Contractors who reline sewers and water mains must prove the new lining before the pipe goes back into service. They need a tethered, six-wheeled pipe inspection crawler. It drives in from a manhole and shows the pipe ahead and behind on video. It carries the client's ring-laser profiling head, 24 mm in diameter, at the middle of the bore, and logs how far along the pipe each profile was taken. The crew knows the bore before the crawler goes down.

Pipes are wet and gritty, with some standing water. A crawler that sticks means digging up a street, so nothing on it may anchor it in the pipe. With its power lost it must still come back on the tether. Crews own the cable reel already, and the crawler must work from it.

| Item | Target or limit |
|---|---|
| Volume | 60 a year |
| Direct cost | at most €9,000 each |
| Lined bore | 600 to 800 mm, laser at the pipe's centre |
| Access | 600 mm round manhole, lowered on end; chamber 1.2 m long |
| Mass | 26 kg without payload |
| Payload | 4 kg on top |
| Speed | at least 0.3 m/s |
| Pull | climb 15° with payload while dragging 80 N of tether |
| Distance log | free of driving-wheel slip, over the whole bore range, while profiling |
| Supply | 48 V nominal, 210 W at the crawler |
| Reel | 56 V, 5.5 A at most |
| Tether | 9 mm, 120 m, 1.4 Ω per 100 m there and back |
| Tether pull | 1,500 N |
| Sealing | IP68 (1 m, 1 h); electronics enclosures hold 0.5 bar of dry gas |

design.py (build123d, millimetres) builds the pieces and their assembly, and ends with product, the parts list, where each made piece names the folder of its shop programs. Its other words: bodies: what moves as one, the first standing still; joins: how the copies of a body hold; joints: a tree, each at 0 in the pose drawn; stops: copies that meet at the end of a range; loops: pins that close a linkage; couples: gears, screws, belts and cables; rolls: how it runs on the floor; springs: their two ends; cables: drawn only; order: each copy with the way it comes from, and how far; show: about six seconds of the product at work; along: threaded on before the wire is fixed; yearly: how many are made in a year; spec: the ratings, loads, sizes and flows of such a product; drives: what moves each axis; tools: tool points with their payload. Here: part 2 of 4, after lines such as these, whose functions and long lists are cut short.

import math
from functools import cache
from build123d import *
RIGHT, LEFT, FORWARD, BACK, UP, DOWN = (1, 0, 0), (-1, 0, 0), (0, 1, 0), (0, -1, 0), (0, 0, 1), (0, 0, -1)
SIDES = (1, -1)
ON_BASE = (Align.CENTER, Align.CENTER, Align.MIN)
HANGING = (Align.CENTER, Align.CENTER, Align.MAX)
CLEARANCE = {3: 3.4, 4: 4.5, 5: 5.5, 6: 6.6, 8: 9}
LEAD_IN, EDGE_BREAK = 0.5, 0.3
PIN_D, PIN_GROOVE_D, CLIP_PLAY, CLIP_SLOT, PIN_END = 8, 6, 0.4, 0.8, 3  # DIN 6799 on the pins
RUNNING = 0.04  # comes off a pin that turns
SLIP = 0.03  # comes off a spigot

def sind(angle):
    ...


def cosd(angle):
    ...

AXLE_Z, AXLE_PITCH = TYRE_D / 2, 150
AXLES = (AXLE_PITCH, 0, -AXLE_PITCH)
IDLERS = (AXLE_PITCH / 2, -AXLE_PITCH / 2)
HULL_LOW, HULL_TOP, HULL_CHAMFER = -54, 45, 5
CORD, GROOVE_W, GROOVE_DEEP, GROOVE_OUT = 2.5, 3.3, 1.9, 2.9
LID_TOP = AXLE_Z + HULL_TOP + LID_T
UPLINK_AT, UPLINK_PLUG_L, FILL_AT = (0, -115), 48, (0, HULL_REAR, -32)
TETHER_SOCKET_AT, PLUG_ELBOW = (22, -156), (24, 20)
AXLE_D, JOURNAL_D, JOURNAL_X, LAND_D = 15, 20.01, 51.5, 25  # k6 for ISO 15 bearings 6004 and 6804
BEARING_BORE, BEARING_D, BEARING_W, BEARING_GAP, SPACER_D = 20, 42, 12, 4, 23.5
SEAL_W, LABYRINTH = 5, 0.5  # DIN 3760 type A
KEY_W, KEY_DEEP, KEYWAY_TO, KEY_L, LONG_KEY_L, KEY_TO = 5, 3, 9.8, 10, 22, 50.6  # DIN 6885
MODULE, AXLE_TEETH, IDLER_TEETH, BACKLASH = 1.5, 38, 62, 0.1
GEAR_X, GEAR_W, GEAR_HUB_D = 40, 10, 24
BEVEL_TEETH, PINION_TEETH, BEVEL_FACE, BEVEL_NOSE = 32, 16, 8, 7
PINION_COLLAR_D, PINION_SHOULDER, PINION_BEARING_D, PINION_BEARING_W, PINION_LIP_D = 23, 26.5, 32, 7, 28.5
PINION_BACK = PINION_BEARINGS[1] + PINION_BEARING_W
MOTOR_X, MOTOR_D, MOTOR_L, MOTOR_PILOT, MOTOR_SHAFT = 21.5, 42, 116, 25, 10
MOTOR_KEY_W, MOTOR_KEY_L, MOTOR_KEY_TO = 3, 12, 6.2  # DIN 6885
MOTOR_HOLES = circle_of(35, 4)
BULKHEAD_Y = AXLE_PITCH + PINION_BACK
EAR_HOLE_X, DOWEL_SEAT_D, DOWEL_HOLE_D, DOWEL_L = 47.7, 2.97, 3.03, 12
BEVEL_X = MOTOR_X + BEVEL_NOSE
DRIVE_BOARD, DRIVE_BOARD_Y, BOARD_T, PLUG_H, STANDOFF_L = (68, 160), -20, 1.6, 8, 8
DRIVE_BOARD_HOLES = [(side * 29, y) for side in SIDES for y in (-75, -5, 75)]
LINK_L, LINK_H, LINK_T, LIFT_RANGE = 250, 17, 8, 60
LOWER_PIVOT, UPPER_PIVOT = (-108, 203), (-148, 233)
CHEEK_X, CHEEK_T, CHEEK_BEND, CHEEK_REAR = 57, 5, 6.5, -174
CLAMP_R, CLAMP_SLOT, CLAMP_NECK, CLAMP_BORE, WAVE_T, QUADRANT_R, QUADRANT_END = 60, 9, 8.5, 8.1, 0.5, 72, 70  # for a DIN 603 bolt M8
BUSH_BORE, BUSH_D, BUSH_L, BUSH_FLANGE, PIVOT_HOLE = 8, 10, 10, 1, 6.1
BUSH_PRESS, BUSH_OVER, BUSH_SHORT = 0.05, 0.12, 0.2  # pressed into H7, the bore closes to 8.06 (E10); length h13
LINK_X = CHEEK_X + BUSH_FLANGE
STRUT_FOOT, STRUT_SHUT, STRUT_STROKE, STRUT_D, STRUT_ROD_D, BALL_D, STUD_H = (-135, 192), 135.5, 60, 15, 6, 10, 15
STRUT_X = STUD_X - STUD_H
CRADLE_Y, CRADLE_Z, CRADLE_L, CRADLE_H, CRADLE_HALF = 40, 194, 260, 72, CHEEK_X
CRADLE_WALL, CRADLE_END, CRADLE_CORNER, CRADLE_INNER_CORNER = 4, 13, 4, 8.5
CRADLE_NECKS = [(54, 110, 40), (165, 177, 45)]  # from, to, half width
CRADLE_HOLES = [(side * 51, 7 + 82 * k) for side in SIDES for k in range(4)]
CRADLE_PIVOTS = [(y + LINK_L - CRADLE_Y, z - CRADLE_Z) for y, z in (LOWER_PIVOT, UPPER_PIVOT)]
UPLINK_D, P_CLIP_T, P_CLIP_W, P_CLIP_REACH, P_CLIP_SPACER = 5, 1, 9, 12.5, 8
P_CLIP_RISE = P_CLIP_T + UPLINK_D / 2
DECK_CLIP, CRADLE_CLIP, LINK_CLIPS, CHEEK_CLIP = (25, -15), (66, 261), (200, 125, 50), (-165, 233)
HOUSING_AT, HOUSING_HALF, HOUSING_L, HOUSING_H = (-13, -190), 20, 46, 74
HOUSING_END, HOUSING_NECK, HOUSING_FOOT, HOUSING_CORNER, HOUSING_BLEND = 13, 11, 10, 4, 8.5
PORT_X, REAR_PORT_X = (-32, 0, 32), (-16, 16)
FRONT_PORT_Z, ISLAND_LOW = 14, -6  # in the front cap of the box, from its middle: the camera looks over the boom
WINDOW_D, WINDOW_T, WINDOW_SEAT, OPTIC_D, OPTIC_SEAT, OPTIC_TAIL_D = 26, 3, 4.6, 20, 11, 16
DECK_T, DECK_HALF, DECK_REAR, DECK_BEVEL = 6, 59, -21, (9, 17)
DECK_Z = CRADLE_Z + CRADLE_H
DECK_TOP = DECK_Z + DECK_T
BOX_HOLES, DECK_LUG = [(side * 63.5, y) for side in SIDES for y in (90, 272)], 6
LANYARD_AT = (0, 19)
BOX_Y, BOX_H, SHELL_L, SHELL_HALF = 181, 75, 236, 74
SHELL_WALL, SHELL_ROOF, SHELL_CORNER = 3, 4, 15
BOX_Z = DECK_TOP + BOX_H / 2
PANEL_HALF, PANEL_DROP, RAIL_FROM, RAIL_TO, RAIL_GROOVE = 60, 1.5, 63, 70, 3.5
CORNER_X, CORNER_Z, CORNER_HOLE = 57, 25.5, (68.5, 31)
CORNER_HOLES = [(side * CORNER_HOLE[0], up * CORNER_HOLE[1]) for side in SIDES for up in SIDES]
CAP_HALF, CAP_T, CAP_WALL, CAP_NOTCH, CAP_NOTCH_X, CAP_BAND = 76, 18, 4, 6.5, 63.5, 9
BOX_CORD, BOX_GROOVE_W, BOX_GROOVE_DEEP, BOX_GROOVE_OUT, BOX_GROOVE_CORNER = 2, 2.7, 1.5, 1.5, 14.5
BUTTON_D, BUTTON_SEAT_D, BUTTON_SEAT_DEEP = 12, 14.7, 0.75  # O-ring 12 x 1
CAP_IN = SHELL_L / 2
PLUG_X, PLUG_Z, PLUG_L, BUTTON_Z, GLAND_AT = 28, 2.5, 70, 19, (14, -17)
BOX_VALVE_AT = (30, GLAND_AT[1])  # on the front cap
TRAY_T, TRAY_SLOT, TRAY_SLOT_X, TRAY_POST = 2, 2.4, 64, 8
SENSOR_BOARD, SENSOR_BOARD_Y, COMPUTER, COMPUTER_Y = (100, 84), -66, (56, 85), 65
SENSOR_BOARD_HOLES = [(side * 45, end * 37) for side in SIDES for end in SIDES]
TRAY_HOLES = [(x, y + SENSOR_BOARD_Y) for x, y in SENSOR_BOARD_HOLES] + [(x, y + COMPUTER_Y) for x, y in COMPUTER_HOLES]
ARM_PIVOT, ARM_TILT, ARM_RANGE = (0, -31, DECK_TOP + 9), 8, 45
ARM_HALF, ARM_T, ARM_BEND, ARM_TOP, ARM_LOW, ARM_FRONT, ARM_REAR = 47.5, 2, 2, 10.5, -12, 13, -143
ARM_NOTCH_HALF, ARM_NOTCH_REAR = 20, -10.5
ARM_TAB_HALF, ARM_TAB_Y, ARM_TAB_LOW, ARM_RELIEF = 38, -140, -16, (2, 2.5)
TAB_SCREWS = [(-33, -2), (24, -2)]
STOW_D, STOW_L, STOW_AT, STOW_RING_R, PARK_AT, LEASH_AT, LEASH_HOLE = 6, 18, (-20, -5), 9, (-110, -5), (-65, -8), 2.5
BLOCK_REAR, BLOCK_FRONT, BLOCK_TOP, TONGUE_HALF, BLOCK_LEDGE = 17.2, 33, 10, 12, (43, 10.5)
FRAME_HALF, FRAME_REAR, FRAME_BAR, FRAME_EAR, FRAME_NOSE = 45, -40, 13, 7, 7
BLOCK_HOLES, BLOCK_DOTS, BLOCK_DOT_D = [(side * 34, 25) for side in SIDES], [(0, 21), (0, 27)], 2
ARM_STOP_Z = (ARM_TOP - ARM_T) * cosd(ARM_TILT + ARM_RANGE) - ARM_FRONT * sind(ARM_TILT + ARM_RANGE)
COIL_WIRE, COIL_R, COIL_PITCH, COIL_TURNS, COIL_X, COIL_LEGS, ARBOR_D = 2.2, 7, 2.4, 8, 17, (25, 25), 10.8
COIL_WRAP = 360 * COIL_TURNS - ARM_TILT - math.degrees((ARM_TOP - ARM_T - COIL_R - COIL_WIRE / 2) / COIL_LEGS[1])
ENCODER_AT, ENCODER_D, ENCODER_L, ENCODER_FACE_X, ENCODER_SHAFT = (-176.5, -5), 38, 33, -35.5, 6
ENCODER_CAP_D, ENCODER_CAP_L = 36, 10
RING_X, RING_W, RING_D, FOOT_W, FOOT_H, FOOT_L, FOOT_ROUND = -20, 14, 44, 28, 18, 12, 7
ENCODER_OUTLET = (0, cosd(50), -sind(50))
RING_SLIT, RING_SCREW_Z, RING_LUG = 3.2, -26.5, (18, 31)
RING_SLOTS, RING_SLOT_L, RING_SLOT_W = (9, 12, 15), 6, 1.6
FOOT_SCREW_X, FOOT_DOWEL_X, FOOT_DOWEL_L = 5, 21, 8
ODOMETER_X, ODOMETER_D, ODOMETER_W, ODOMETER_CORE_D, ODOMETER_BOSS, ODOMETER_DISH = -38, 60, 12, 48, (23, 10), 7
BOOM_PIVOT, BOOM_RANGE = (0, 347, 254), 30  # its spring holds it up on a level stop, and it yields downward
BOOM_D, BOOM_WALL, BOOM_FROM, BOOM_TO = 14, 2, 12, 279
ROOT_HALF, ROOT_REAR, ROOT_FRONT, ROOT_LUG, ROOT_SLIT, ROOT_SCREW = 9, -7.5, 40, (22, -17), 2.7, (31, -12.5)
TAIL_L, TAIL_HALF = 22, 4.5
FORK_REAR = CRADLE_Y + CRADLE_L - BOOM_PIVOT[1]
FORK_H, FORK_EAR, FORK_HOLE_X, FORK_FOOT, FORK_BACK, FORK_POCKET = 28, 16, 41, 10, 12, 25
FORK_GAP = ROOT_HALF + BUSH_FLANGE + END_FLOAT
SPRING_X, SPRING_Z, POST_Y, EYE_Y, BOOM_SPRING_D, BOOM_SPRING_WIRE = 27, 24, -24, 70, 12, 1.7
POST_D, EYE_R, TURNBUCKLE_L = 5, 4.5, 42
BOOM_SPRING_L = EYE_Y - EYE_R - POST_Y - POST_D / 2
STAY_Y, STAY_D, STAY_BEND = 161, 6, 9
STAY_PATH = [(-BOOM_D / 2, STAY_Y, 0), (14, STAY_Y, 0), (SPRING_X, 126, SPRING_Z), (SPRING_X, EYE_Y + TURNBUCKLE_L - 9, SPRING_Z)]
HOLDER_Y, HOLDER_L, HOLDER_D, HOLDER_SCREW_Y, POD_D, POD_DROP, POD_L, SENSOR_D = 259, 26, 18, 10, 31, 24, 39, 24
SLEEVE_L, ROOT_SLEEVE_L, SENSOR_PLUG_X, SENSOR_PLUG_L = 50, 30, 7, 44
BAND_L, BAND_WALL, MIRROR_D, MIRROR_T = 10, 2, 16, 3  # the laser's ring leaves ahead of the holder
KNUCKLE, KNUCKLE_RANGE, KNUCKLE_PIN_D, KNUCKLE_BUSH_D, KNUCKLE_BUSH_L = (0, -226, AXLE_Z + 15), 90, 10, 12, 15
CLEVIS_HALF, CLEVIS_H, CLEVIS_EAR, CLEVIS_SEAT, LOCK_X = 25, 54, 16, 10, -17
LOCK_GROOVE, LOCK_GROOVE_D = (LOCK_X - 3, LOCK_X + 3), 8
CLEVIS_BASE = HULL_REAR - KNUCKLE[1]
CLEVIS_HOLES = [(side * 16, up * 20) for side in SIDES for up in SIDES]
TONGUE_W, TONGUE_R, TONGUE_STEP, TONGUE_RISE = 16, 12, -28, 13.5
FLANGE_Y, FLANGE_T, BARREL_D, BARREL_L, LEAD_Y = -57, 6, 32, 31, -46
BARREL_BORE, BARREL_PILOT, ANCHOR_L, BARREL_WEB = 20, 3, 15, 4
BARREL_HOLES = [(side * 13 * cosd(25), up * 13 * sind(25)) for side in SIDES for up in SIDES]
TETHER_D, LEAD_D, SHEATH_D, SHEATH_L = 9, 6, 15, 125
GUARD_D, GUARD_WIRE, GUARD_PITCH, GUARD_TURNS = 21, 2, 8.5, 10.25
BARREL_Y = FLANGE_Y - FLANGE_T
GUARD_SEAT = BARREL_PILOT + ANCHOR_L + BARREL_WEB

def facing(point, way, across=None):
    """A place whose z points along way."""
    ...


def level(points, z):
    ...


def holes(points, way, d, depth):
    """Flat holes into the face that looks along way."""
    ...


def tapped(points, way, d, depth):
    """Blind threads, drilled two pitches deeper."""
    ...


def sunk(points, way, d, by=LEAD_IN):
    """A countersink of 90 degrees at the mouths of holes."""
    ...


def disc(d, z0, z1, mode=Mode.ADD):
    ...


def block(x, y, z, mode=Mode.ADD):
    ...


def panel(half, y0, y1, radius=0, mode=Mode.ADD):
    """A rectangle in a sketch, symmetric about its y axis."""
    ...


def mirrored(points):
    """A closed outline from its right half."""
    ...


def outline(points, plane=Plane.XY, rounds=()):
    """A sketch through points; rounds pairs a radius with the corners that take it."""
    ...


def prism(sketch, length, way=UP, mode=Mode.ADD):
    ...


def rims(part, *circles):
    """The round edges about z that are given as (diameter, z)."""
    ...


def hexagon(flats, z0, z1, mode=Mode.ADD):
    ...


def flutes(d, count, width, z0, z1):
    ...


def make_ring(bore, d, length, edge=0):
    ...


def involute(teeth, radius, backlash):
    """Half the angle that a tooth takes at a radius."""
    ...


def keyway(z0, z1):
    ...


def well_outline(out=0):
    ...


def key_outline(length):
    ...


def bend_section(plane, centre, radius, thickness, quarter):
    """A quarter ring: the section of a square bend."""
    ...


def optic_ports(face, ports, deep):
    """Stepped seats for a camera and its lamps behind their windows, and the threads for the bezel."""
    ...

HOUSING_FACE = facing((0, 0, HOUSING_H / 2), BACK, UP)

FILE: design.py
# ---------------------------------------------------------------- cradle and deck

def make_lift_cradle():
    """Three bays, open below so that they drain; the necks between them take the pivots and the deck screws."""
    ends = [CRADLE_END, *[y for neck in CRADLE_NECKS for y in neck[:2]], CRADLE_L - CRADLE_END]
    with BuildPart() as cradle:
        with BuildSketch():
            panel(CRADLE_HALF, 0, CRADLE_L, CRADLE_CORNER)
        extrude(amount=CRADLE_H)
        chamfer(cradle.edges().group_by(Axis.Z)[0], EDGE_BREAK)
        with BuildSketch():
            for y0, y1 in zip(ends[::2], ends[1::2]):
                panel(CRADLE_HALF - CRADLE_WALL, y0, y1, CRADLE_INNER_CORNER)
            for y0, y1, half in CRADLE_NECKS:
                panel(half, y0 - CRADLE_INNER_CORNER, y1 + CRADLE_INNER_CORNER)
        extrude(amount=CRADLE_H, mode=Mode.SUBTRACT)
        tapped(level(CRADLE_HOLES, CRADLE_H), UP, 4, 11.5)
        for side in SIDES:
            tapped([(side * CRADLE_HALF, y, z) for y, z in CRADLE_PIVOTS], (side, 0, 0), 6, 12.5)
        tapped([(side * FORK_HOLE_X, CRADLE_L, BOOM_PIVOT[2] - CRADLE_Z) for side in SIDES], FORWARD, 5, 8.5)
        holes([(CRADLE_HALF, CRADLE_CLIP[0] - CRADLE_Y, CRADLE_CLIP[1] - CRADLE_Z)], RIGHT, 4, CRADLE_WALL)  # M4
    return cradle.part


DECK_HOLES = [(x, y + CRADLE_Y) for x, y in CRADLE_HOLES]
HINGE_HOLES = [(x, y + ARM_PIVOT[1]) for x, y in BLOCK_HOLES]


def make_deck():
    """Lies on the cradle, and carries the box and the measuring arm."""
    edge = [(DECK_HALF - DECK_BEVEL[0], DECK_REAR), (DECK_HALF, DECK_REAR + DECK_BEVEL[1])]
    for x, y in BOX_HOLES[:2]:
        out = x + DECK_LUG
        edge += [(DECK_HALF, y - 20), (out, y - 8), (out, y + 8), (DECK_HALF, y + 20)]
    edge = mirrored([*edge, (DECK_HALF, CRADLE_Y + CRADLE_L - 0.5)])
    with BuildPart() as deck:
        prism(outline(edge, rounds=[(6.5, mirrored(edge[2:10])), (4, mirrored([*edge[:2], edge[10]]))]), DECK_T)
        chamfer(deck.edges().filter_by(Plane.XY), EDGE_BREAK)
        holes(level(DECK_HOLES + BOX_HOLES, DECK_T), UP, CLEARANCE[4], DECK_T)
        sunk(level(DECK_HOLES, DECK_T), UP, CLEARANCE[4], 2.3)
        holes(level([*HINGE_HOLES, DECK_CLIP], DECK_T), UP, 4, DECK_T)  # M4
        holes([(*LANYARD_AT, DECK_T)], UP, 3, DECK_T)  # M3
    return deck.part


# ---------------------------------------------------------------- electronics box; z is its length, y its height

SHELL_INSIDE = (SHELL_HALF - SHELL_WALL, SHELL_ROOF - BOX_H / 2, BOX_H / 2 - PANEL_DROP - SHELL_ROOF)  # wall, floor, roof


def shell_section():
    """Outside and inside of the extrusion: a sunk top between two rails, a slot for the tray, and corners that take the screws and the seal inside them."""
    top, slot, (wall, floor, roof) = BOX_H / 2, TRAY_SLOT - CORNER_Z, SHELL_INSIDE
    outside = [(SHELL_HALF - 1, -top), (SHELL_HALF, 1 - top), (SHELL_HALF, top - 3), (RAIL_TO + 1, top - 2), (RAIL_TO, top), (RAIL_FROM, top),
               (RAIL_FROM, top - RAIL_GROOVE), (PANEL_HALF, top - RAIL_GROOVE), (PANEL_HALF, top - PANEL_DROP)]
    inside = [(wall - SHELL_CORNER, floor), (TRAY_SLOT_X - 5, -CORNER_Z), (TRAY_SLOT_X, -CORNER_Z), (TRAY_SLOT_X, slot), (TRAY_SLOT_X - 4, slot), (TRAY_SLOT_X - 4, slot + 2.5),
              (wall - 2, slot + 2.5), (wall, floor + SHELL_CORNER), (wall, roof - SHELL_CORNER), (wall - SHELL_CORNER, roof)]
    return mirrored(outside), mirrored(inside)


def box_seal_outline(out=0):
    """The line of the O-ring on the faced end of the shell."""
    wall, floor, roof = [v + math.copysign(BOX_GROOVE_OUT + out, v) for v in SHELL_INSIDE]
    corner = BOX_GROOVE_CORNER + out * (2 - math.sqrt(2))
    edge = mirrored([(wall - corner, floor), (wall, floor + corner), (wall, roof - corner), (wall - corner, roof)])
    return outline(edge, rounds=[(3.5 * BOX_CORD + out, edge)])


SHELL_FEET = [(x, -BOX_H / 2, BOX_Y - y) for x, y in BOX_HOLES]


def make_box_shell():
    outside, inside = shell_section()
    with BuildPart() as shell:
        extrude(outline(outside) - outline(inside), SHELL_L / 2, both=True)
        for end in SIDES:
            tapped(level(CORNER_HOLES, end * SHELL_L / 2), (0, 0, end), 4, 10.5)
        tapped(SHELL_FEET, BACK, 4, 7.5)
    return shell.part


def cap_pocket():
    with BuildSketch() as sketch:
        RectangleRounded(2 * SHELL_HALF - 14, 2 * CORNER_Z - 7, 4.5)
        RectangleRounded(2 * CORNER_X - 4, BOX_H - 13, 4.5)
    return sketch.sketch


def box_cap(wall):
    """Bears on the shell metal to metal, round a groove for the O-ring; with a notch for each corner screw and a sunk band along its top."""
    groove = box_seal_outline(BOX_GROOVE_W / 2) - box_seal_outline(-BOX_GROOVE_W / 2)
    with BuildPart() as cap:
        with BuildSketch():
            RectangleRounded(2 * CAP_HALF, BOX_H, 3)
        extrude(amount=CAP_T)
        prism(cap_pocket(), CAP_T - wall, mode=Mode.SUBTRACT)
        prism(groove, BOX_GROOVE_DEEP, mode=Mode.SUBTRACT)
        with BuildSketch():
            panel(PANEL_HALF, BOX_H / 2 - PANEL_DROP, BOX_H, 4.5)
        extrude(amount=CAP_BAND, mode=Mode.SUBTRACT)
        with BuildSketch(Plane.XY.offset(CAP_T)):
            with GridLocations(2 * (CAP_NOTCH_X + 10), 2 * (CORNER_Z + 10), 2, 2):
                RectangleRounded(20, 20, 4.5)
        extrude(amount=-CAP_NOTCH, mode=Mode.SUBTRACT)
        holes(level(CORNER_HOLES, CAP_T), UP, CLEARANCE[4], CAP_T)
    return cap.part


def make_rear_cap():
    with BuildPart() as cap:
        add(box_cap(CAP_WALL))
        holes([(side * PLUG_X, PLUG_Z, CAP_T) for side in SIDES], UP, 20, CAP_WALL)  # M20 x 1
        holes([(0, BUTTON_Z, CAP_T)], UP, BUTTON_D, CAP_WALL)  # M12 x 1
        holes([(0, BUTTON_Z, CAP_T)], UP, BUTTON_SEAT_D, BUTTON_SEAT_DEEP)
    return cap.part


def make_front_cap():
    """Thick where it holds the front camera and its lamps, thin at the gland and the valve."""
    with BuildPart() as cap:
        add(box_cap(HOUSING_END))
        with BuildSketch():
            panel(CORNER_X - 2, 6.5 - BOX_H / 2, ISLAND_LOW, 4.5)
        extrude(amount=CAP_T - CAP_WALL, mode=Mode.SUBTRACT)
        optic_ports(Pos(0, FRONT_PORT_Z, CAP_T), PORT_X, HOUSING_END)
        holes([(-GLAND_AT[0], GLAND_AT[1], CAP_T)], UP, 12, CAP_WALL)  # M12 x 1.5
        holes([(*BOX_VALVE_AT, CAP_T)], UP, 10, CAP_WALL)  # M10 x 1
    return cap.part


def make_tray():
    """Slides in from the front, and is shut in by the caps."""
    with BuildPart() as tray:
        with BuildSketch():
            RectangleRounded(2 * TRAY_SLOT_X - 0.8, SHELL_L - 1, 3)
            with Locations(*[(side * 46, COMPUTER_Y) for side in SIDES]):
                RectangleRounded(24, 76, 8, mode=Mode.SUBTRACT)
        extrude(amount=TRAY_T)
        holes(level(TRAY_HOLES, TRAY_T), UP, 4.2, TRAY_T)
    return tray.part


def bare_board(size, places):
    with BuildPart() as board:
        with BuildSketch():
            Rectangle(*size)
        extrude(amount=BOARD_T)
        holes(level(places, BOARD_T), UP, 3.2, BOARD_T)
    return board.part


def make_drive_board():
    return bare_board(DRIVE_BOARD, DRIVE_BOARD_HOLES)


def make_sensor_board():
    return bare_board(SENSOR_BOARD, SENSOR_BOARD_HOLES)


# ---------------------------------------------------------------- measuring arm

ARM = Pos(*ARM_PIVOT) * Rot(-ARM_TILT, 0, 0)
ARM_FOLD = ARM_T + ARM_BEND
FRAME_WINDOW = FRAME_HALF - FRAME_EAR - TONGUE_HALF
FOOT_SCREW_AT, FOOT_DOWEL_AT = [(RING_X + x, ENCODER_AT[1]) for x in (FOOT_SCREW_X, FOOT_DOWEL_X)]
RING_SLOT_FLOORS = [(RING_W / 2, y, round(math.sqrt((RING_D / 2 - 0.8) ** 2 - y ** 2), 1)) for y in RING_SLOTS]


def make_hinge_block():
    """A frame with a window for each spring. Two ears and the tongue carry the pin; the rear bar is the arm's lower stop, the ledge its upper stop."""
    low, bar, (ledge_x, ledge_y) = DECK_TOP - ARM_PIVOT[2], FRAME_REAR + FRAME_BAR, BLOCK_LEDGE
    body = [(ARM_HALF, BLOCK_REAR), (ARM_HALF, BLOCK_FRONT)]
    foot = mirrored([(FRAME_HALF, FRAME_REAR), (FRAME_HALF, FRAME_NOSE), (ledge_x, ledge_y), (ledge_x, BLOCK_REAR), *body])
    tee = mirrored([(ledge_x, FRAME_REAR), (ledge_x, bar), (TONGUE_HALF, bar), (TONGUE_HALF, BLOCK_REAR), *body])
    ear = [(FRAME_NOSE, FRAME_NOSE), (FRAME_REAR, FRAME_NOSE), (FRAME_REAR, low), (FRAME_NOSE, low)]
    stow = (Rot(-ARM_TILT, 0, 0) * Pos(FRAME_HALF, *STOW_AT)).position
    with BuildPart() as hinge:
        prism(outline(foot, Plane.XY.offset(low), [(3.2, mirrored(foot[2:4]))]), ARM_STOP_Z - low)
        extrude(outline(ear, Plane.YZ, [(FRAME_NOSE, ear[:1])]), FRAME_HALF, both=True)
        with BuildSketch(Plane.XY.offset(low)):
            with Locations(*[(side * (TONGUE_HALF + FRAME_WINDOW / 2), 0) for side in SIDES]):
                panel(FRAME_WINDOW / 2, bar, ledge_y, 3.2)
        extrude(amount=BLOCK_TOP - low, mode=Mode.SUBTRACT)
        prism(outline(tee, Plane.XY.offset(low), [(3.2, mirrored(tee[2:4]))]), ARM_TOP - ARM_T - low)
        block((-ARM_HALF, ARM_HALF), (BLOCK_REAR, BLOCK_FRONT), (low, BLOCK_TOP))
        holes([(FRAME_HALF, 0, 0)], RIGHT, PIN_D, 2 * FRAME_HALF)
        holes([stow], RIGHT, STOW_D + 0.1, FRAME_EAR)
        holes([(side * COIL_X, BLOCK_FRONT, COIL_R) for side in SIDES], FORWARD, COIL_WIRE + 0.1, BLOCK_FRONT - BLOCK_REAR)
        holes(level(BLOCK_HOLES, BLOCK_TOP), UP, CLEARANCE[4], BLOCK_TOP - low)
        holes(level(BLOCK_HOLES, BLOCK_TOP), UP, 8, 4.5)
        holes(level(BLOCK_DOTS, BLOCK_TOP), UP, BLOCK_DOT_D, 3)
    return hinge.part


def arm_top():
    """The flat back of the arm between its three bends."""
    half, (width, past) = ARM_HALF - ARM_FOLD, ARM_RELIEF
    root = ARM_TAB_Y + ARM_FOLD
    return outline(mirrored([(ARM_TAB_HALF, root), (ARM_TAB_HALF, root + past), (ARM_TAB_HALF + width, root + past), (ARM_TAB_HALF + width, ARM_REAR),
                             (half, ARM_REAR), (half, ARM_FRONT), (ARM_NOTCH_HALF, ARM_FRONT), (ARM_NOTCH_HALF, ARM_NOTCH_REAR)]),
                   rounds=[(1.5, mirrored([(ARM_NOTCH_HALF, ARM_NOTCH_REAR)]))])


def arm_side():
    high = ARM_TOP - ARM_FOLD
    edge = [(ARM_FRONT, high), (ARM_REAR, high), (ARM_REAR, ARM_LOW), (4.5, ARM_LOW)]
    return outline(edge, rounds=[(3, edge[2:3]), (9, edge[3:])])


def arm_tab():
    edge = mirrored([(ARM_TAB_HALF, ARM_TAB_LOW), (ARM_TAB_HALF, ARM_TOP - ARM_FOLD)])
    with BuildSketch() as sketch:
        add(outline(edge, rounds=[(3, mirrored(edge[:1]))]))
        for places, d in (([FOOT_SCREW_AT], CLEARANCE[5]), ([FOOT_DOWEL_AT, *TAB_SCREWS], CLEARANCE[3])):
            with Locations(*places):
                Circle(d / 2, mode=Mode.SUBTRACT)
    return sketch.sketch


def make_measuring_arm():
    high = ARM_TOP - ARM_FOLD
    with BuildPart() as arm:
        prism(Pos(0, 0, ARM_TOP) * arm_top(), ARM_T, DOWN)
        for side in SIDES:
            prism(bend_section(Plane.XZ.offset(-ARM_REAR), (side * (ARM_HALF - ARM_FOLD), high), ARM_BEND, ARM_T, (side, 1)), ARM_FRONT - ARM_REAR, FORWARD)
            prism(Plane.YZ.offset(side * ARM_HALF) * arm_side(), ARM_T, (-side, 0, 0))
        extrude(bend_section(Plane.YZ, (ARM_TAB_Y + ARM_FOLD, high), ARM_BEND, ARM_T, (-1, 1)), ARM_TAB_HALF, both=True)
        prism(Plane.XZ.offset(-ARM_TAB_Y) * arm_tab(), ARM_T, FORWARD)
        holes([(ARM_HALF, 0, 0)], RIGHT, PIN_D, 2 * ARM_HALF)
        holes([(ARM_HALF, *STOW_AT), (ARM_HALF, *PARK_AT)], RIGHT, STOW_D + 0.1, ARM_T)
        holes([(ARM_HALF, *LEASH_AT)], RIGHT, LEASH_HOLE, ARM_T)
    return arm.part


def clipped_pin(fork):
    """A pin with a groove for an E-clip outside each ear of its fork."""
    half, width = fork + CLIP_PLAY, CLIP_SLOT
    with BuildPart() as pin:
        disc(PIN_D - RUNNING, -half - PIN_END, half + PIN_END)
        chamfer(pin.edges().filter_by(GeomType.CIRCLE), LEAD_IN)
        for side in SIDES:
            disc(PIN_D, side * half, side * (half + width), Mode.SUBTRACT)
            disc(PIN_GROOVE_D, side * half, side * (half + width))
    return pin.part


def make_arm_pin():
    return clipped_pin(ARM_HALF)


def make_spring_arbor():
    return make_ring(PIN_D + 0.1, ARBOR_D, FRAME_WINDOW - 0.4, 0.3)


def make_right_arm_spring():
    """A torsion spring about x: one leg in the hinge block, the other under the arm."""
    length = COIL_PITCH * COIL_WRAP / 360
    end = Rot(COIL_WRAP, 0, 0)
    with BuildPart() as spring:
        with Locations(facing((-COIL_WIRE / 2, 0, 0), RIGHT)):
            disc(2 * COIL_R + COIL_WIRE, 0, length + COIL_WIRE)
            disc(2 * COIL_R - COIL_WIRE, 0, length + COIL_WIRE, Mode.SUBTRACT)
        with Locations(facing((0.01, 0, COIL_R), FORWARD)):
            disc(COIL_WIRE - 0.01, 0, COIL_LEGS[0])
        with Locations(end * facing((length - 0.01, 0, COIL_R), BACK)):
            disc(COIL_WIRE - 0.01, 0, COIL_LEGS[1])
    return spring.part


def make_left_arm_spring():
    return mirror(make_right_arm_spring(), Plane.YZ)


def make_encoder_clamp():
    """A slit ring on a foot; its origin is the encoder's axis."""
    foot, (lug_w, lug_low) = ARM_TAB_Y - ENCODER_AT[0], RING_LUG
    with BuildPart() as clamp:
        with BuildSketch(Plane.YZ) as ring:
            Circle(RING_D / 2)
            Rectangle(foot, FOOT_H, align=(Align.MIN, Align.CENTER))
            Rectangle(lug_w, lug_low, align=(Align.CENTER, Align.MAX))
            fillet([v for v in ring.vertices() if abs(math.hypot(v.X, v.Y) - RING_D / 2) < 0.01], 4.5)
            Circle(ENCODER_D / 2, mode=Mode.SUBTRACT)
            Rectangle(RING_SLIT, lug_low, align=(Align.CENTER, Align.MAX), mode=Mode.SUBTRACT)
        extrude(amount=RING_W)
        edge = [(RING_W, foot), (RING_W, foot - FOOT_L), (FOOT_W, foot - FOOT_L), (FOOT_W, foot)]
        extrude(outline(edge, rounds=[(FOOT_ROUND, edge[2:3])]), FOOT_H / 2, both=True)
        for floor in RING_SLOT_FLOORS:
            with BuildSketch(Plane(floor)):
                SlotOverall(RING_SLOT_L, RING_SLOT_W)
            extrude(amount=RING_D / 2, mode=Mode.SUBTRACT)
        tapped([(FOOT_SCREW_X, foot, 0)], FORWARD, 5, 9.5)
        for d, extra in ((DOWEL_SEAT_D, 1), (2.8, 1.5)):
            holes([(FOOT_DOWEL_X, foot, 0)], FORWARD, d, FOOT_DOWEL_L - ARM_T + extra)
        holes([(RING_W / 2, -lug_w / 2, RING_SCREW_Z)], BACK, CLEARANCE[4], lug_w / 2)
        holes([(RING_W / 2, lug_w / 2, RING_SCREW_Z)], FORWARD, 4, lug_w / 2)  # M4
    return clamp.part


def make_odometer_hub():
    boss_d, boss_l = ODOMETER_BOSS
    top = boss_l + ODOMETER_W
    with BuildPart() as hub:
        disc(boss_d, 0, boss_l)
        disc(ODOMETER_CORE_D, boss_l, top)
        disc(ODOMETER_CORE_D - 8, top - ODOMETER_DISH, top, Mode.SUBTRACT)
        disc(ENCODER_SHAFT, 0, top, Mode.SUBTRACT)
        chamfer(rims(hub, (boss_d, 0), (ODOMETER_CORE_D - 8, top)), LEAD_IN)
        holes([(boss_d / 2, 0, boss_l / 2)], RIGHT, 4, boss_d / 2)  # M4
    return hub.part


def make_odometer_tread():
    with BuildPart() as tread:
        disc(ODOMETER_D, ODOMETER_BOSS[1], ODOMETER_BOSS[1] + ODOMETER_W)
        fillet(tread.edges().filter_by(GeomType.CIRCLE), 1)
        disc(ODOMETER_CORE_D, 0, 2 * ODOMETER_W, Mode.SUBTRACT)
    return tread.part


# ---------------------------------------------------------------- boom

def make_boom_fork():
    """The floor of its pocket stops the boom's tail when level, the roof when it has yielded; its origin is the pivot."""
    wide, shoulder = FORK_HOLE_X + 6, SPRING_X + 5.5
    edge = [(wide, FORK_REAR), (wide, FORK_REAR + FORK_FOOT), (shoulder, FORK_REAR + FORK_FOOT), (shoulder, POST_Y + 6), (FORK_EAR, POST_Y + 6), (FORK_EAR, 9)]
    with BuildPart() as fork:
        extrude(outline(mirrored(edge), rounds=[(4.2, mirrored(edge[2:5]))]), FORK_H / 2, both=True)
        block((-FORK_GAP, FORK_GAP), (-FORK_BACK, 10), (-FORK_H, FORK_H), Mode.SUBTRACT)
        with BuildSketch(Plane.XZ):
            RectangleRounded(2 * FORK_GAP, 2 * ROOT_HALF, 4.2)
        extrude(amount=FORK_POCKET, mode=Mode.SUBTRACT)
        holes([(FORK_EAR, 0, 0)], RIGHT, PIN_D, 2 * FORK_EAR)
        holes([(side * FORK_HOLE_X, FORK_REAR + FORK_FOOT, 0) for side in SIDES], FORWARD, CLEARANCE[5], FORK_FOOT)
        tapped([(SPRING_X, POST_Y, FORK_H / 2)], UP, 5, 10)
    return fork.part


def make_boom_pin():
    return clipped_pin(FORK_EAR)


def make_boom_root():
    """A split clamp for the tube, with a tapered tail that lies flat in the fork at each end of the range."""
    lug_y, lug_z = ROOT_LUG
    knee, tip = ROOT_HALF * (1 - cosd(BOOM_RANGE)) / sind(BOOM_RANGE), (ROOT_HALF - TAIL_L * sind(BOOM_RANGE)) / cosd(BOOM_RANGE)
    edge = [(-TAIL_L, -ROOT_HALF), (lug_y, -ROOT_HALF), (lug_y, lug_z), (ROOT_FRONT, lug_z), (ROOT_FRONT, ROOT_HALF), (-knee, ROOT_HALF), (-TAIL_L, tip)]
    with BuildPart() as root:
        extrude(outline(edge, Plane.YZ, [(4.5, edge[1:2]), (2, edge[2:4])]), ROOT_HALF, both=True)
        for side in SIDES:
            block((side * TAIL_HALF, side * ROOT_HALF), (-TAIL_L, ROOT_REAR), (-ROOT_HALF, ROOT_HALF), Mode.SUBTRACT)
        holes([(0, ROOT_FRONT, 0)], FORWARD, BOOM_D, ROOT_FRONT - BOOM_FROM)
        sunk([(0, ROOT_FRONT, 0)], FORWARD, BOOM_D)
        with BuildSketch():
            with Locations((0, ROOT_FRONT)):
                SlotCenterToCenter(2 * (ROOT_FRONT - BOOM_FROM - 4), ROOT_SLIT, rotation=90)
        extrude(amount=lug_z, mode=Mode.SUBTRACT)
        holes([(ROOT_HALF, 0, 0)], RIGHT, BUSH_D, 2 * ROOT_HALF)
        holes([(ROOT_HALF, *ROOT_SCREW)], RIGHT, CLEARANCE[4], ROOT_HALF)
        holes([(-ROOT_HALF, *ROOT_SCREW)], LEFT, 4, ROOT_HALF)  # M4
    return root.part


TUBE_HOLES = [(STAY_Y, STAY_D + 0.1), (HOLDER_Y + HOLDER_SCREW_Y, 3.2)]


def make_boom_tube():
    with BuildPart() as tube:
        with BuildSketch(Plane.XZ.offset(-BOOM_FROM)):
            Circle(BOOM_D / 2)
            Circle(BOOM_D / 2 - BOOM_WALL, mode=Mode.SUBTRACT)
        extrude(amount=BOOM_FROM - BOOM_TO)
        for y, d in TUBE_HOLES:
            holes([(BOOM_D / 2, y, 0)], RIGHT, d, BOOM_D)
    return tube.part


def make_spring_stay():
    """A bent rod, welded into the boom, with M6 at its end for the turnbuckle."""
    with BuildPart() as stay:
        with BuildLine() as path:
            corners = [Vector(p) for p in STAY_PATH]
            start = corners[0]
            for before, corner, after in zip(corners, corners[1:], corners[2:]):
                into, out = (corner - before).normalized(), (after - corner).normalized()
                reach = STAY_BEND * math.tan(math.radians(into.get_angle(out)) / 2)
                Line(start, corner - into * reach)
                start = corner + out * reach
                TangentArc(corner - into * reach, start, tangent=into)
            Line(start, corners[-1])
        with BuildSketch(Plane(STAY_PATH[0], z_dir=RIGHT)):
            Circle(STAY_D / 2)
        sweep(path=path.wire())
    return stay.part


def make_boom_spring():
    return make_ring(BOOM_SPRING_D - 2 * BOOM_SPRING_WIRE, BOOM_SPRING_D, BOOM_SPRING_L)


def make_sensor_holder():
    """A socket on the boom's end, with a pod for the sensor under it."""
    with BuildPart() as holder:
        with BuildSketch(Plane.XZ) as pair:
            Circle(HOLDER_D / 2)
            with Locations((0, -POD_DROP)):
                Circle(POD_D / 2)
            fillet([v for v in pair.vertices() if abs(v.Y + HOLDER_D / 2) < 2], 4.5)
        extrude(amount=-HOLDER_L)
        with Locations(facing((0, 0, -POD_DROP), BACK)):
            disc(POD_D, 0, POD_L - HOLDER_L)
        holes([(0, HOLDER_L, -POD_DROP)], FORWARD, SENSOR_D, POD_L)
        holes([(0, 0, 0)], BACK, BOOM_D + 0.1, BOOM_TO - HOLDER_Y)
        holes([(HOLDER_D / 2, HOLDER_SCREW_Y, 0)], RIGHT, 3.2, HOLDER_D)
        holes([(0, 0, -POD_DROP - POD_D / 2)], DOWN, 3, POD_D / 2)  # M3
    return holder.part

# ---------------------------------------------------------------- tether end

def make_clevis():
    """The back of its slot stops the link both level and upright; its origin is the pin."""
    with BuildPart() as clevis:
        with BuildSketch(Plane.XZ.offset(-CLEVIS_BASE)):
            RectangleRounded(2 * CLEVIS_HALF, CLEVIS_H, 3)
        extrude(amount=CLEVIS_BASE - TONGUE_R)
        for side in SIDES:
            block((side * (TONGUE_W / 2 + 0.2), side * CLEVIS_HALF), (-CLEVIS_EAR, TONGUE_R), (-TONGUE_R, TONGUE_R))
        screws = [(x, TONGUE_R, z) for x, z in CLEVIS_HOLES]
        holes(screws, BACK, CLEARANCE[6], CLEVIS_BASE)
        holes(screws, BACK, 11, CLEVIS_BASE - TONGUE_R - CLEVIS_SEAT)
        holes([(CLEVIS_HALF, 0, 0)], RIGHT, KNUCKLE_PIN_D, 2 * CLEVIS_HALF)
        sunk([(CLEVIS_HALF, 0, 0)], RIGHT, KNUCKLE_PIN_D)
        holes([(LOCK_X, 0, TONGUE_R)], UP, 5, TONGUE_R)  # M5
    return clevis.part


def make_knuckle_pin():
    """The lock screw's tip bears in its groove."""
    d, head = KNUCKLE_PIN_D - RUNNING, CLEVIS_HALF + 11
    with BuildPart() as pin:
        disc(d, -CLEVIS_HALF, CLEVIS_HALF)
        disc(17, CLEVIS_HALF, head)
        chamfer(rims(pin, (d, -CLEVIS_HALF), (17, head)), 1)
        disc(d, *LOCK_GROOVE, Mode.SUBTRACT)
        disc(LOCK_GROOVE_D, *LOCK_GROOVE)
    return pin.part


def make_tether_link():
    """A tongue with a round flange; the lead leaves by its right side."""
    upper = [(TONGUE_R, TONGUE_R), (TONGUE_STEP, TONGUE_R), (TONGUE_STEP - 2, TONGUE_RISE), (FLANGE_Y, TONGUE_RISE), (FLANGE_Y, BARREL_D), (BARREL_Y, BARREL_D)]
    lower = [(y, -z) for y, z in upper]
    with BuildPart() as link:
        extrude(outline(upper + lower[::-1], Plane.YZ, [(TONGUE_R + 1, upper[:1]), (4.5, upper[1:4:2] + lower[1:4:2])]), TONGUE_W / 2, both=True)
        with Locations(facing((0, FLANGE_Y, 0), BACK)):
            disc(BARREL_D, FLANGE_Y - 2 * TONGUE_R, FLANGE_T, Mode.INTERSECT)
            disc(BARREL_D, 0, FLANGE_T)
            disc(BARREL_BORE - SLIP, FLANGE_T, FLANGE_T + BARREL_PILOT)
        holes([(0, BARREL_Y - BARREL_PILOT, 0)], BACK, 11, LEAD_Y + 4 - BARREL_Y + BARREL_PILOT)
        holes([(TONGUE_W / 2, LEAD_Y, 0)], RIGHT, LEAD_D + 2, TONGUE_W / 2)
        holes([(x, FLANGE_Y, z) for x, z in BARREL_HOLES], FORWARD, CLEARANCE[3], FLANGE_T)
        holes([(TONGUE_W / 2, 0, 0)], RIGHT, KNUCKLE_BUSH_D, TONGUE_W)
        sunk([(TONGUE_W / 2, 0, 0)], RIGHT, KNUCKLE_BUSH_D)
    return link.part


def make_barrel():
    with BuildPart() as barrel:
        disc(BARREL_D, 0, BARREL_L)
        disc(SHEATH_D + 0.1, 0, BARREL_L, Mode.SUBTRACT)
        disc(BARREL_BORE, 0, BARREL_PILOT + ANCHOR_L, Mode.SUBTRACT)
        disc(GUARD_D + 0.1, GUARD_SEAT, BARREL_L, Mode.SUBTRACT)
        chamfer(rims(barrel, (BARREL_BORE, 0), (GUARD_D + 0.1, BARREL_L), (BARREL_D, BARREL_L)), LEAD_IN)
        tapped(level(BARREL_HOLES, 0), DOWN, 3, 7)
    return barrel.part


def make_anchor_cone():
    # The tether's braid is spread in it and potted
    r, length = BARREL_BORE / 2 - 0.05, ANCHOR_L - 0.1
    section = [(8, 0), (r - LEAD_IN, 0), (r, LEAD_IN), (r, length - LEAD_IN), (r - LEAD_IN, length), (TETHER_D / 2 + 0.25, length), (TETHER_D / 2 + 0.25, length - 3)]
    with BuildPart() as cone:
        revolve(outline(section, Plane.XZ), Axis.Z)
    return cone.part


def make_spring_guard():
    with BuildPart() as guard:
        with BuildLine() as path:
            Helix(GUARD_PITCH, GUARD_PITCH * GUARD_TURNS, (GUARD_D - GUARD_WIRE) / 2)
        with BuildSketch(Plane(path.line @ 0, z_dir=path.line % 0)):
            Circle(GUARD_WIRE / 2)
        sweep(path=path.line, is_frenet=True)
    return guard.part


# ---------------------------------------------------------------- bought parts

HEADS = {"ISO4762": {3: (5.5, 3, 2.5), 4: (7, 4, 3), 5: (8.5, 5, 4), 6: (10, 6, 5)},  # across, high, key
         "ISO7380": {3: (5.7, 1.65, 2), 4: (7.6, 2.2, 2.5), 5: (9.5, 2.75, 3), 6: (10.5, 3.3, 4)},
         "ISO7045": {4: (8, 3.1, 2.5)}, "ISO10642": {4: (8.96, 2.48, 2.5)}, "ISO4026": {3: (3, 0, 1.5), 4: (4, 0, 2)}}


@cache
def make_screw(name):
    """A screw by its standard's name, such as ISO4762 M4x10."""
    kind, size = name.split(" M")
    d, length = map(int, size.split("x"))
    across, high, key = HEADS[kind][d]
    with BuildPart() as screw:
        disc(d, -length, 0)
        chamfer(rims(screw, (d, -length)), 0.1 * d)
        if kind == "ISO4762":
            disc(across, 0, high)
            chamfer(rims(screw, (across, high)), 0.08 * d)
        elif kind == "ISO10642":
            Cone(d / 2, across / 2, high, align=HANGING)
            high = 0
        elif high:
            with BuildSketch(Plane.XZ):
                with BuildLine():
                    Polyline((0.7 * key, high), (0, high), (0, 0), (across / 2, 0), (across / 2, 0.2 * high))
                    RadiusArc((across / 2, 0.2 * high), (0.7 * key, high), -0.6 * across)
                make_face()
            revolve(axis=Axis.Z)
        hexagon(key, high - 0.4 * d, high, Mode.SUBTRACT)
    return screw.part


def make_nut(d, flats, high, collar=0):
    """A lock nut has a collar with a nylon ring."""
    with BuildPart() as nut:
        hexagon(flats, 0, high)
        if collar:
            disc(flats - 0.5, high, high + collar)
        disc(d, 0, high + collar, Mode.SUBTRACT)
    return nut.part


def make_e_clip(groove, d, thickness):
    with BuildPart() as clip:
        add(make_ring(groove, d, thickness))
        block((0, d), (-0.43 * groove, 0.43 * groove), (0, thickness), Mode.SUBTRACT)
    return clip.part


def make_o_ring(bore, cord):
    with BuildPart() as ring:
        Torus((bore + cord) / 2, cord / 2)
    return ring.part


def laid_cord(line, cord):
    """An O-ring as it lies in its groove."""
    path = line.wire()
    with BuildPart() as seal:
        with BuildSketch(Plane(path @ 0, z_dir=path % 0)):
            Circle(cord / 2)
        sweep(path=path)
    return seal.part


def make_lid_seal():
    return laid_cord(well_outline(GROOVE_OUT), CORD)


def make_box_seal():
    return laid_cord(box_seal_outline(), BOX_CORD)


def make_shaft_seal():
    """Open toward z, the side whose pressure it holds."""
    bore, rim = LAND_D / 2 - 0.15, BEARING_D / 2
    section = [(rim, 0), (rim, SEAL_W), (rim - 1.5, SEAL_W), (rim - 1.5, 1.5), (bore + 2, 1.5), (bore + 2, SEAL_W - 1), (bore, SEAL_W - 1), (bore, SEAL_W - 3), (bore + 0.8, 0)]
    with BuildPart() as seal:
        revolve(outline(section, Plane.XZ), Axis.Z)
    return seal.part


def make_key(length):
    with BuildPart() as key:
        prism(key_outline(length), KEY_W, RIGHT)
    return key.part


def bevel_gear(teeth, mate, nose, back, hub, start):
    """A straight bevel gear behind its apex at the origin."""
    angle = math.degrees(math.atan2(teeth, mate))
    cone = MODULE * math.hypot(teeth, mate) / 2
    toe, virtual = 1 - BEVEL_FACE / cone, teeth / cosd(angle)

    def at(height, share=1):
        return share * (cone * sind(angle) + height * cosd(angle)), share * (cone * cosd(angle) - height * sind(angle))

    def gap(share):
        flanks = []
        for side in SIDES:
            points = []
            for height in (-1.25 * MODULE, 0, 1.2 * MODULE):
                radius = MODULE * virtual / 2 + height
                half = math.pi / virtual - involute(virtual, radius, BACKLASH)
                r, z = at(radius * math.cos(half) - MODULE * virtual / 2, share)
                points.append((r, side * share * radius * math.sin(half), z))
            flanks.append(points)
        a, b = flanks
        return Wire([Edge.make_three_point_arc(*a), Edge.make_line(a[2], b[2]), Edge.make_three_point_arc(*b[::-1]), Edge.make_line(b[0], a[0])])

    heel, front = at(-2 * MODULE), at(-2 * MODULE, toe)
    with BuildPart() as gear:
        revolve(outline([(0, front[1]), front, at(MODULE, toe), at(MODULE), heel, (0, heel[1])], Plane.XZ), Axis.Z)
        with PolarLocations(0, teeth, start):
            add(Solid.make_loft([gap(toe - 0.02), gap(1.02)], ruled=True), mode=Mode.SUBTRACT)
        disc(hub, heel[1], back)
        if nose:
            disc(24, nose, front[1])
    return gear.part


def make_bevel_wheel():
    with BuildPart() as wheel:
        add(bevel_gear(BEVEL_TEETH, PINION_TEETH, BEVEL_NOSE, GEAR_X - MOTOR_X, 36, 0))
        disc(AXLE_D, 0, GEAR_X, Mode.SUBTRACT)
        keyway(0, GEAR_X)
    return wheel.part


def make_bevel_pinion():
    """Its hub runs in two bearings, so that the gearmotor's shaft gives it nothing but torque."""
    with BuildPart() as pinion:
        add(bevel_gear(PINION_TEETH, BEVEL_TEETH, 0, PINION_SHOULDER, PINION_COLLAR_D, 180 / PINION_TEETH))
        disc(JOURNAL_D, PINION_SHOULDER, PINION_BACK)
        disc(MOTOR_SHAFT + RUNNING, 0, PINION_BACK, Mode.SUBTRACT)
        chamfer(rims(pinion, (JOURNAL_D, PINION_BACK), (MOTOR_SHAFT + RUNNING, PINION_BACK)), LEAD_IN)
        block((-MOTOR_KEY_TO - 0.2, 0), (-MOTOR_KEY_W / 2, MOTOR_KEY_W / 2), (PINION_SHOULDER, PINION_BACK), Mode.SUBTRACT)
    return pinion.part


def make_gearmotor():
    """Gearhead, motor and encoder; the shaft points along z from the face."""
    with BuildPart() as motor:
        disc(MOTOR_D, -68, 0)
        disc(MOTOR_D - 2, -104, -68)
        disc(MOTOR_D - 8, -MOTOR_L, -104)
        disc(MOTOR_PILOT - SLIP, 0, 3)
        disc(MOTOR_SHAFT + 0.1, -15, 3, Mode.SUBTRACT)
        block((15, 28), (-7, 7), (-100, -84))
        holes(level(MOTOR_HOLES, 0), UP, 4, 10)
    return motor.part


def make_gearmotor_shaft():
    """With its key."""
    with BuildPart() as shaft:
        disc(MOTOR_SHAFT - 0.01, -14.9, 25)
        with BuildSketch(Plane.YZ):
            with Locations((0, 15)):
                SlotOverall(MOTOR_KEY_L, MOTOR_KEY_W, rotation=90)
        extrude(amount=-MOTOR_KEY_TO)
    return shaft.part


def make_standoff():
    with BuildPart() as standoff:
        hexagon(5.5, 0, STANDOFF_L)
        disc(3, -6, 0)
        disc(3, STANDOFF_L - 6, STANDOFF_L, Mode.SUBTRACT)
    return standoff.part


def make_module(size, places, body):
    with BuildPart() as module:
        add(bare_board(size, places))
        Box(*body, align=ON_BASE)
    return module.part


def make_pad(size, thickness, radius):
    with BuildPart() as pad:
        with BuildSketch():
            RectangleRounded(*size, radius)
        extrude(amount=thickness)
    return pad.part


def make_disc(d, thickness):
    with BuildPart() as plate:
        disc(d, 0, thickness)
    return plate.part


def make_hull_socket():
    with BuildPart() as socket:
        disc(16, -10, 0)
        hexagon(19, 0, 3)
        disc(14, 3, 11)
    return socket.part


def make_hull_plug():
    """An elbow plug; its cable leaves along -y."""
    with BuildPart() as plug:
        disc(19, 4, 16)
        flutes(20, 12, 2.5, 4, 16)
        disc(15, 16, 32)
        with Locations(facing((0, 0, PLUG_ELBOW[0]), BACK)):
            disc(13, 0, PLUG_ELBOW[1])
        disc(14, 4, 11, Mode.SUBTRACT)
    return plug.part


def make_uplink_plug():
    with BuildPart() as plug:
        disc(19, 4, 16)
        flutes(20, 12, 2.5, 4, 16)
        disc(16, 16, UPLINK_PLUG_L)
        chamfer(rims(plug, (16, UPLINK_PLUG_L)), 3)
        disc(14, 4, 11, Mode.SUBTRACT)
    return plug.part


def make_cable_clip():
    """A P-clip about its screw; the cable runs along y."""
    eye = facing((P_CLIP_REACH, -P_CLIP_W / 2, P_CLIP_RISE), FORWARD)
    with BuildPart() as clip:
        block((-P_CLIP_W / 2, P_CLIP_REACH), (-P_CLIP_W / 2, P_CLIP_W / 2), (0, P_CLIP_T))
        with Locations(eye):
            disc(2 * P_CLIP_RISE, 0, P_CLIP_W)
            disc(UPLINK_D, 0, P_CLIP_W, Mode.SUBTRACT)
        disc(CLEARANCE[4], 0, P_CLIP_T, Mode.SUBTRACT)
    return clip.part


def make_fill_valve():
    with BuildPart() as valve:
        disc(10, -8, 0)
        hexagon(13, 0, 5)
        disc(7.7, 5, 10)
        disc(10, 10, 21)
    return valve.part


def make_flanged_bush():
    with BuildPart() as bush:
        disc(15, 0, BUSH_FLANGE)
        disc(BUSH_D + BUSH_PRESS, BUSH_FLANGE, BUSH_L - BUSH_SHORT)
        disc(BUSH_BORE + BUSH_OVER, 0, BUSH_L, Mode.SUBTRACT)
    return bush.part


def make_pivot_screw():
    """ISO 7379, 8 x 10; its origin is the foot of the shoulder."""
    top = BUSH_L + 0.1
    with BuildPart() as screw:
        disc(6, -11, 0)
        disc(BUSH_BORE - 0.02, 0, top)
        disc(13, top, top + 5.5)
        chamfer(rims(screw, (13, top + 5.5), (6, -11)), LEAD_IN)
        hexagon(4, top + 2, top + 5.5, Mode.SUBTRACT)
    return screw.part


def make_clamp_bolt():
    """DIN 603, M8 x 25; its square neck runs in the slot of the quadrant."""
    with BuildPart() as bolt:
        with BuildSketch(Plane.XZ):
            with BuildLine():
                Polyline((0, -4.4), (0, 0), (10, 0), (10, -0.6))
                RadiusArc((10, -0.6), (0, -4.4), 15)
            make_face()
        revolve(axis=Axis.Z)
        Box(CLAMP_NECK, CLAMP_NECK, 4.5, align=ON_BASE)
        disc(8, 0, 25)
        chamfer(rims(bolt, (8, 25)), 0.8)
    return bolt.part


def make_ball_stud():
    """Its origin is the shoulder of its thread."""
    with BuildPart() as stud:
        disc(6, -12.5, STUD_H)
        hexagon(10, 0, 4)
        with Locations((0, 0, STUD_H)):
            Sphere(BALL_D / 2)
    return stud.part


def strut_end(d, length):
    """A ball socket about the origin that is open toward x, on a shank along z."""
    with BuildPart() as end:
        disc(d, 0, length)
        with Locations(facing((0, 0, 0), RIGHT)):
            disc(STRUT_D, -7, 4)
        Sphere((BALL_D + RUNNING) / 2, mode=Mode.SUBTRACT)
        holes([(STRUT_D, 0, 0)], RIGHT, BALL_D - 2, STRUT_D)
    return end.part


def make_gas_spring_tube():
    with BuildPart() as tube:
        add(strut_end(8, 18))
        disc(STRUT_D, 18, STRUT_SHUT - 20)
        chamfer(rims(tube, (STRUT_D, 18), (STRUT_D, STRUT_SHUT - 20)), 1)
        disc(STRUT_ROD_D + RUNNING, 30, STRUT_SHUT, Mode.SUBTRACT)
    return tube.part


def make_gas_spring_rod():
    with BuildPart() as rod:
        add(strut_end(8, 18))
        disc(STRUT_ROD_D, 18, STRUT_SHUT - 30)
    return rod.part


def make_optic(tail):
    """A camera or a lamp that drops into a port from outside, and is bedded there in heat-conducting silicone."""
    with BuildPart() as optic:
        disc(OPTIC_D - 0.1, -OPTIC_SEAT, -WINDOW_T - 0.3)
        disc(OPTIC_TAIL_D - 0.5, -OPTIC_SEAT - tail, -OPTIC_SEAT)
        with Locations((0, 0, -WINDOW_T - 0.3)):
            Cone(3, 7, 3, align=HANGING, mode=Mode.SUBTRACT)
    return optic.part


def make_panel_socket():
    with BuildPart() as socket:
        disc(20, -12, 0)
        disc(30, 0, 3)
        disc(26, 3, 12)
    return socket.part


def make_cable_plug():
    """Coupling ring, body and gland nut."""
    with BuildPart() as plug:
        disc(32, 3.5, 17)
        flutes(35, 10, 6, 6, 17)
        disc(24, 17, 34)
        disc(25.5, 34, 36)
        disc(22, 36, 48)
        disc(20, 48, 65)
        flutes(21.5, 6, 4, 50, 65)
        disc(15, 65, PLUG_L)
        chamfer(rims(plug, (15, PLUG_L)), 2)
        disc(26, 3.5, 12, Mode.SUBTRACT)
    return plug.part


def make_button():
    with BuildPart() as button:
        disc(BUTTON_D, -14, 0)
        disc(16, 0, 2.5)
        disc(13, 2.5, 6)
        fillet(rims(button, (13, 6)), 2)
    return button.part


def make_gland():
    with BuildPart() as gland:
        disc(12, -8, 5.5)
        hexagon(15, 0, 3.5)
        disc(16.7, 5.5, 22)
        chamfer(rims(gland, (16.7, 22)), 2.3)
        disc(5, -8, 22, Mode.SUBTRACT)
    return gland.part


def make_dust_cap():
    with BuildPart() as cap:
        disc(33, 0, 11)
        fillet(cap.edges().filter_by(GeomType.CIRCLE), 1.5)
        disc(26, 8, 11, Mode.SUBTRACT)
        disc(20, 2.5, 11, Mode.SUBTRACT)
    return cap.part


def make_stow_pin():
    """With its pull ring."""
    with BuildPart() as pin:
        disc(STOW_D, -STOW_L, 0)
        disc(12, 0, 8)
        chamfer(rims(pin, (STOW_D, -STOW_L), (12, 8)), 1)
        with Locations((2 - STOW_RING_R, 0, 4)):
            Torus(STOW_RING_R, 0.8)
    return pin.part


def make_encoder():
    with BuildPart() as encoder:
        disc(ENCODER_D, -ENCODER_L, 0)
        disc(ENCODER_D, -13, -6, Mode.SUBTRACT)
        disc(ENCODER_D - 3, -13, -6)
        chamfer(rims(encoder, (ENCODER_D, -ENCODER_L), (ENCODER_D, 0)), 1.5)
        disc(ENCODER_CAP_D - 2, -ENCODER_L - 1, -ENCODER_L)
        disc(ENCODER_CAP_D, -ENCODER_L - ENCODER_CAP_L, -ENCODER_L - 1)
        fillet(rims(encoder, (ENCODER_CAP_D, -ENCODER_L - ENCODER_CAP_L)), 2)
        disc(20, 0, 2)
        with Locations(facing((0, 0, -9.5), RIGHT)):
            disc(7, 15, 26)
        disc(ENCODER_SHAFT + 0.1, -12, 2, Mode.SUBTRACT)
    return encoder.part


def make_encoder_shaft():
    with BuildPart() as shaft:
        disc(ENCODER_SHAFT - 0.01, -11.9, 17)
        block((2.5, 4), (-3, 3), (4, 17), Mode.SUBTRACT)
    return shaft.part


def make_spring_post():
    with BuildPart() as post:
        disc(POST_D, -8, SPRING_Z - FORK_H / 2 + 5)
        hexagon(8, 0, 3)
        with Locations((0, 0, SPRING_Z - FORK_H / 2)):
            disc(POST_D, -1, 1, Mode.SUBTRACT)
            disc(POST_D - 2, -1, 1)
    return post.part


def make_turnbuckle():
    """Its origin is the middle of the eye."""
    with BuildPart() as turnbuckle:
        hexagon(8, 10, TURNBUCKLE_L)
        disc(4, EYE_R - 1.5, 10)
        with Locations(facing((0, 0, 0), FORWARD)):
            disc(2 * EYE_R, -1.25, 1.25)
            disc(2 * EYE_R - 4, -1.25, 1.25, Mode.SUBTRACT)
        disc(STAY_D, TURNBUCKLE_L - 20, TURNBUCKLE_L, Mode.SUBTRACT)
    return turnbuckle.part


def make_lining_sensor():
    with BuildPart() as sensor:
        disc(SENSOR_D - 0.05, -POD_L, 0)
        Cone(3, 8, 4, align=HANGING, mode=Mode.SUBTRACT)
    return sensor.part


def make_sensor_window():
    return make_ring(SENSOR_D - 2 * BAND_WALL, SENSOR_D - 0.05, BAND_L)


def make_sensor_mirror():
    """The end cap of the laser head; its cone spreads the beam into a ring."""
    with BuildPart() as cap:
        disc(SENSOR_D - 0.05, 0, MIRROR_T)
        chamfer(rims(cap, (SENSOR_D - 0.05, MIRROR_T)), 1)
        Cone(0, MIRROR_D / 2, MIRROR_D / 2, align=HANGING)
    return cap.part


def make_sensor_plug():
    with BuildPart() as plug:
        disc(8, 0, SENSOR_PLUG_L)
        chamfer(rims(plug, (8, SENSOR_PLUG_L)), 1.5)
    return plug.part


def make_thumb_screw():
    with BuildPart() as screw:
        disc(5, 0, 12)
        disc(14, 12, 20)
        chamfer(rims(screw, (14, 20)), 1)
        flutes(14.6, 16, 1.4, 12, 20)
    return screw.part


# ---------------------------------------------------------------- places

STATIONS = [(side, y) for side in SIDES for y in AXLES]
DRIVEN = [(side, y) for side, y in STATIONS if y == AXLES[0]]
FOLLOWING = [station for station in STATIONS if station not in DRIVEN]
ENDS = [(side, y) for side, y in STATIONS if y]
MIDDLES = [station for station in STATIONS if station not in ENDS]
IDLER_STATIONS = [(side, y) for side in SIDES for y in IDLERS]
PIVOTS = [(side, y + reach, z) for side in SIDES for y, z in (LOWER_PIVOT, UPPER_PIVOT) for reach in (0, LINK_L)]
HOUSING = Pos(*HOUSING_AT, LID_TOP)
CAPS = [facing((0, BOX_Y - CAP_IN, BOX_Z), BACK, RIGHT), facing((0, BOX_Y + CAP_IN, BOX_Z), FORWARD, LEFT)]
FACES = [CAPS[1] * Pos(0, FRONT_PORT_Z, CAP_T), HOUSING * HOUSING_FACE]
WINDOWS = [face * Pos(x, 0) for face, ports in zip(FACES, (PORT_X, REAR_PORT_X)) for x in ports]
LAMPS, CAMERAS = WINDOWS[::2], WINDOWS[1::2]
BOX_SOCKETS = [CAPS[0] * Pos(side * PLUG_X, PLUG_Z, CAP_T) for side in SIDES]
BULKHEAD = Pos(0, BULKHEAD_Y, AXLE_Z)
BOOM, TETHER = Pos(*BOOM_PIVOT), Pos(*KNUCKLE)
LASER = BOOM * facing((0, HOLDER_Y + HOLDER_L, -POD_DROP), FORWARD)
BARREL = TETHER * facing((0, BARREL_Y, 0), BACK, RIGHT)
ENCODER = ARM * facing((ENCODER_FACE_X, *ENCODER_AT), LEFT, ENCODER_OUTLET)
ODOMETER = ARM * facing((ODOMETER_X, *ENCODER_AT), LEFT, DOWN)
UNDER_LID = Pos(0, 0, AXLE_Z + HULL_TOP)
FLIP = Rot(0, 180, 0)
UPLINK, TETHER_SOCKET = Pos(*UPLINK_AT, LID_TOP), Pos(*TETHER_SOCKET_AT, LID_TOP)
CLAMP_AT = (LOWER_PIVOT[0] + CLAMP_R, LOWER_PIVOT[1])
PANEL_TOP = DECK_TOP + BOX_H - PANEL_DROP


def outward(side, x, y, z=AXLE_Z, across=UP):
    """A place at x from the centre plane, looking away from it."""
    return facing((side * x, y, z), (side, 0, 0), across)


def on_axles(stations, x):
    return [outward(side, x, y) for side, y in stations]


def on_motors(y):
    return [facing((side * MOTOR_X, y, AXLE_Z), BACK, UP) for side in SIDES]


def on_pinions():
    return [facing((side * MOTOR_X, AXLE_PITCH, AXLE_Z), FORWARD, UP) for side in SIDES]


def on_axle_ends(x):
    """Looks inward from the end washers."""
    return [outward(side, (BEVEL_X if (side, y) in DRIVEN else GEAR_X) - x, y) * FLIP for side, y in STATIONS]


def along_struts(start, end):
    return [facing((side * STRUT_X, *start), (0, end[0] - start[0], end[1] - start[1]), (side, 0, 0)) for side in SIDES]


def spread(places, points, z=0):
    return [place * Pos(x, y, z) for place in places for x, y in points]


def each(places, piece):
    return [place * piece for place in places]


# The seats of the cable clips, from the deck to the bracket; those on the link are turned over, so that the cable lies under it.
CLIP_SEATS = [facing((*DECK_CLIP, DECK_Z), DOWN, RIGHT), outward(1, CRADLE_HALF, *CRADLE_CLIP, DOWN),
              *[outward(1, LINK_X + LINK_T, UPPER_PIVOT[0] + along, UPPER_PIVOT[1], DOWN) for along in LINK_CLIPS], outward(1, CHEEK_X + P_CLIP_SPACER, *CHEEK_CLIP, BACK)]
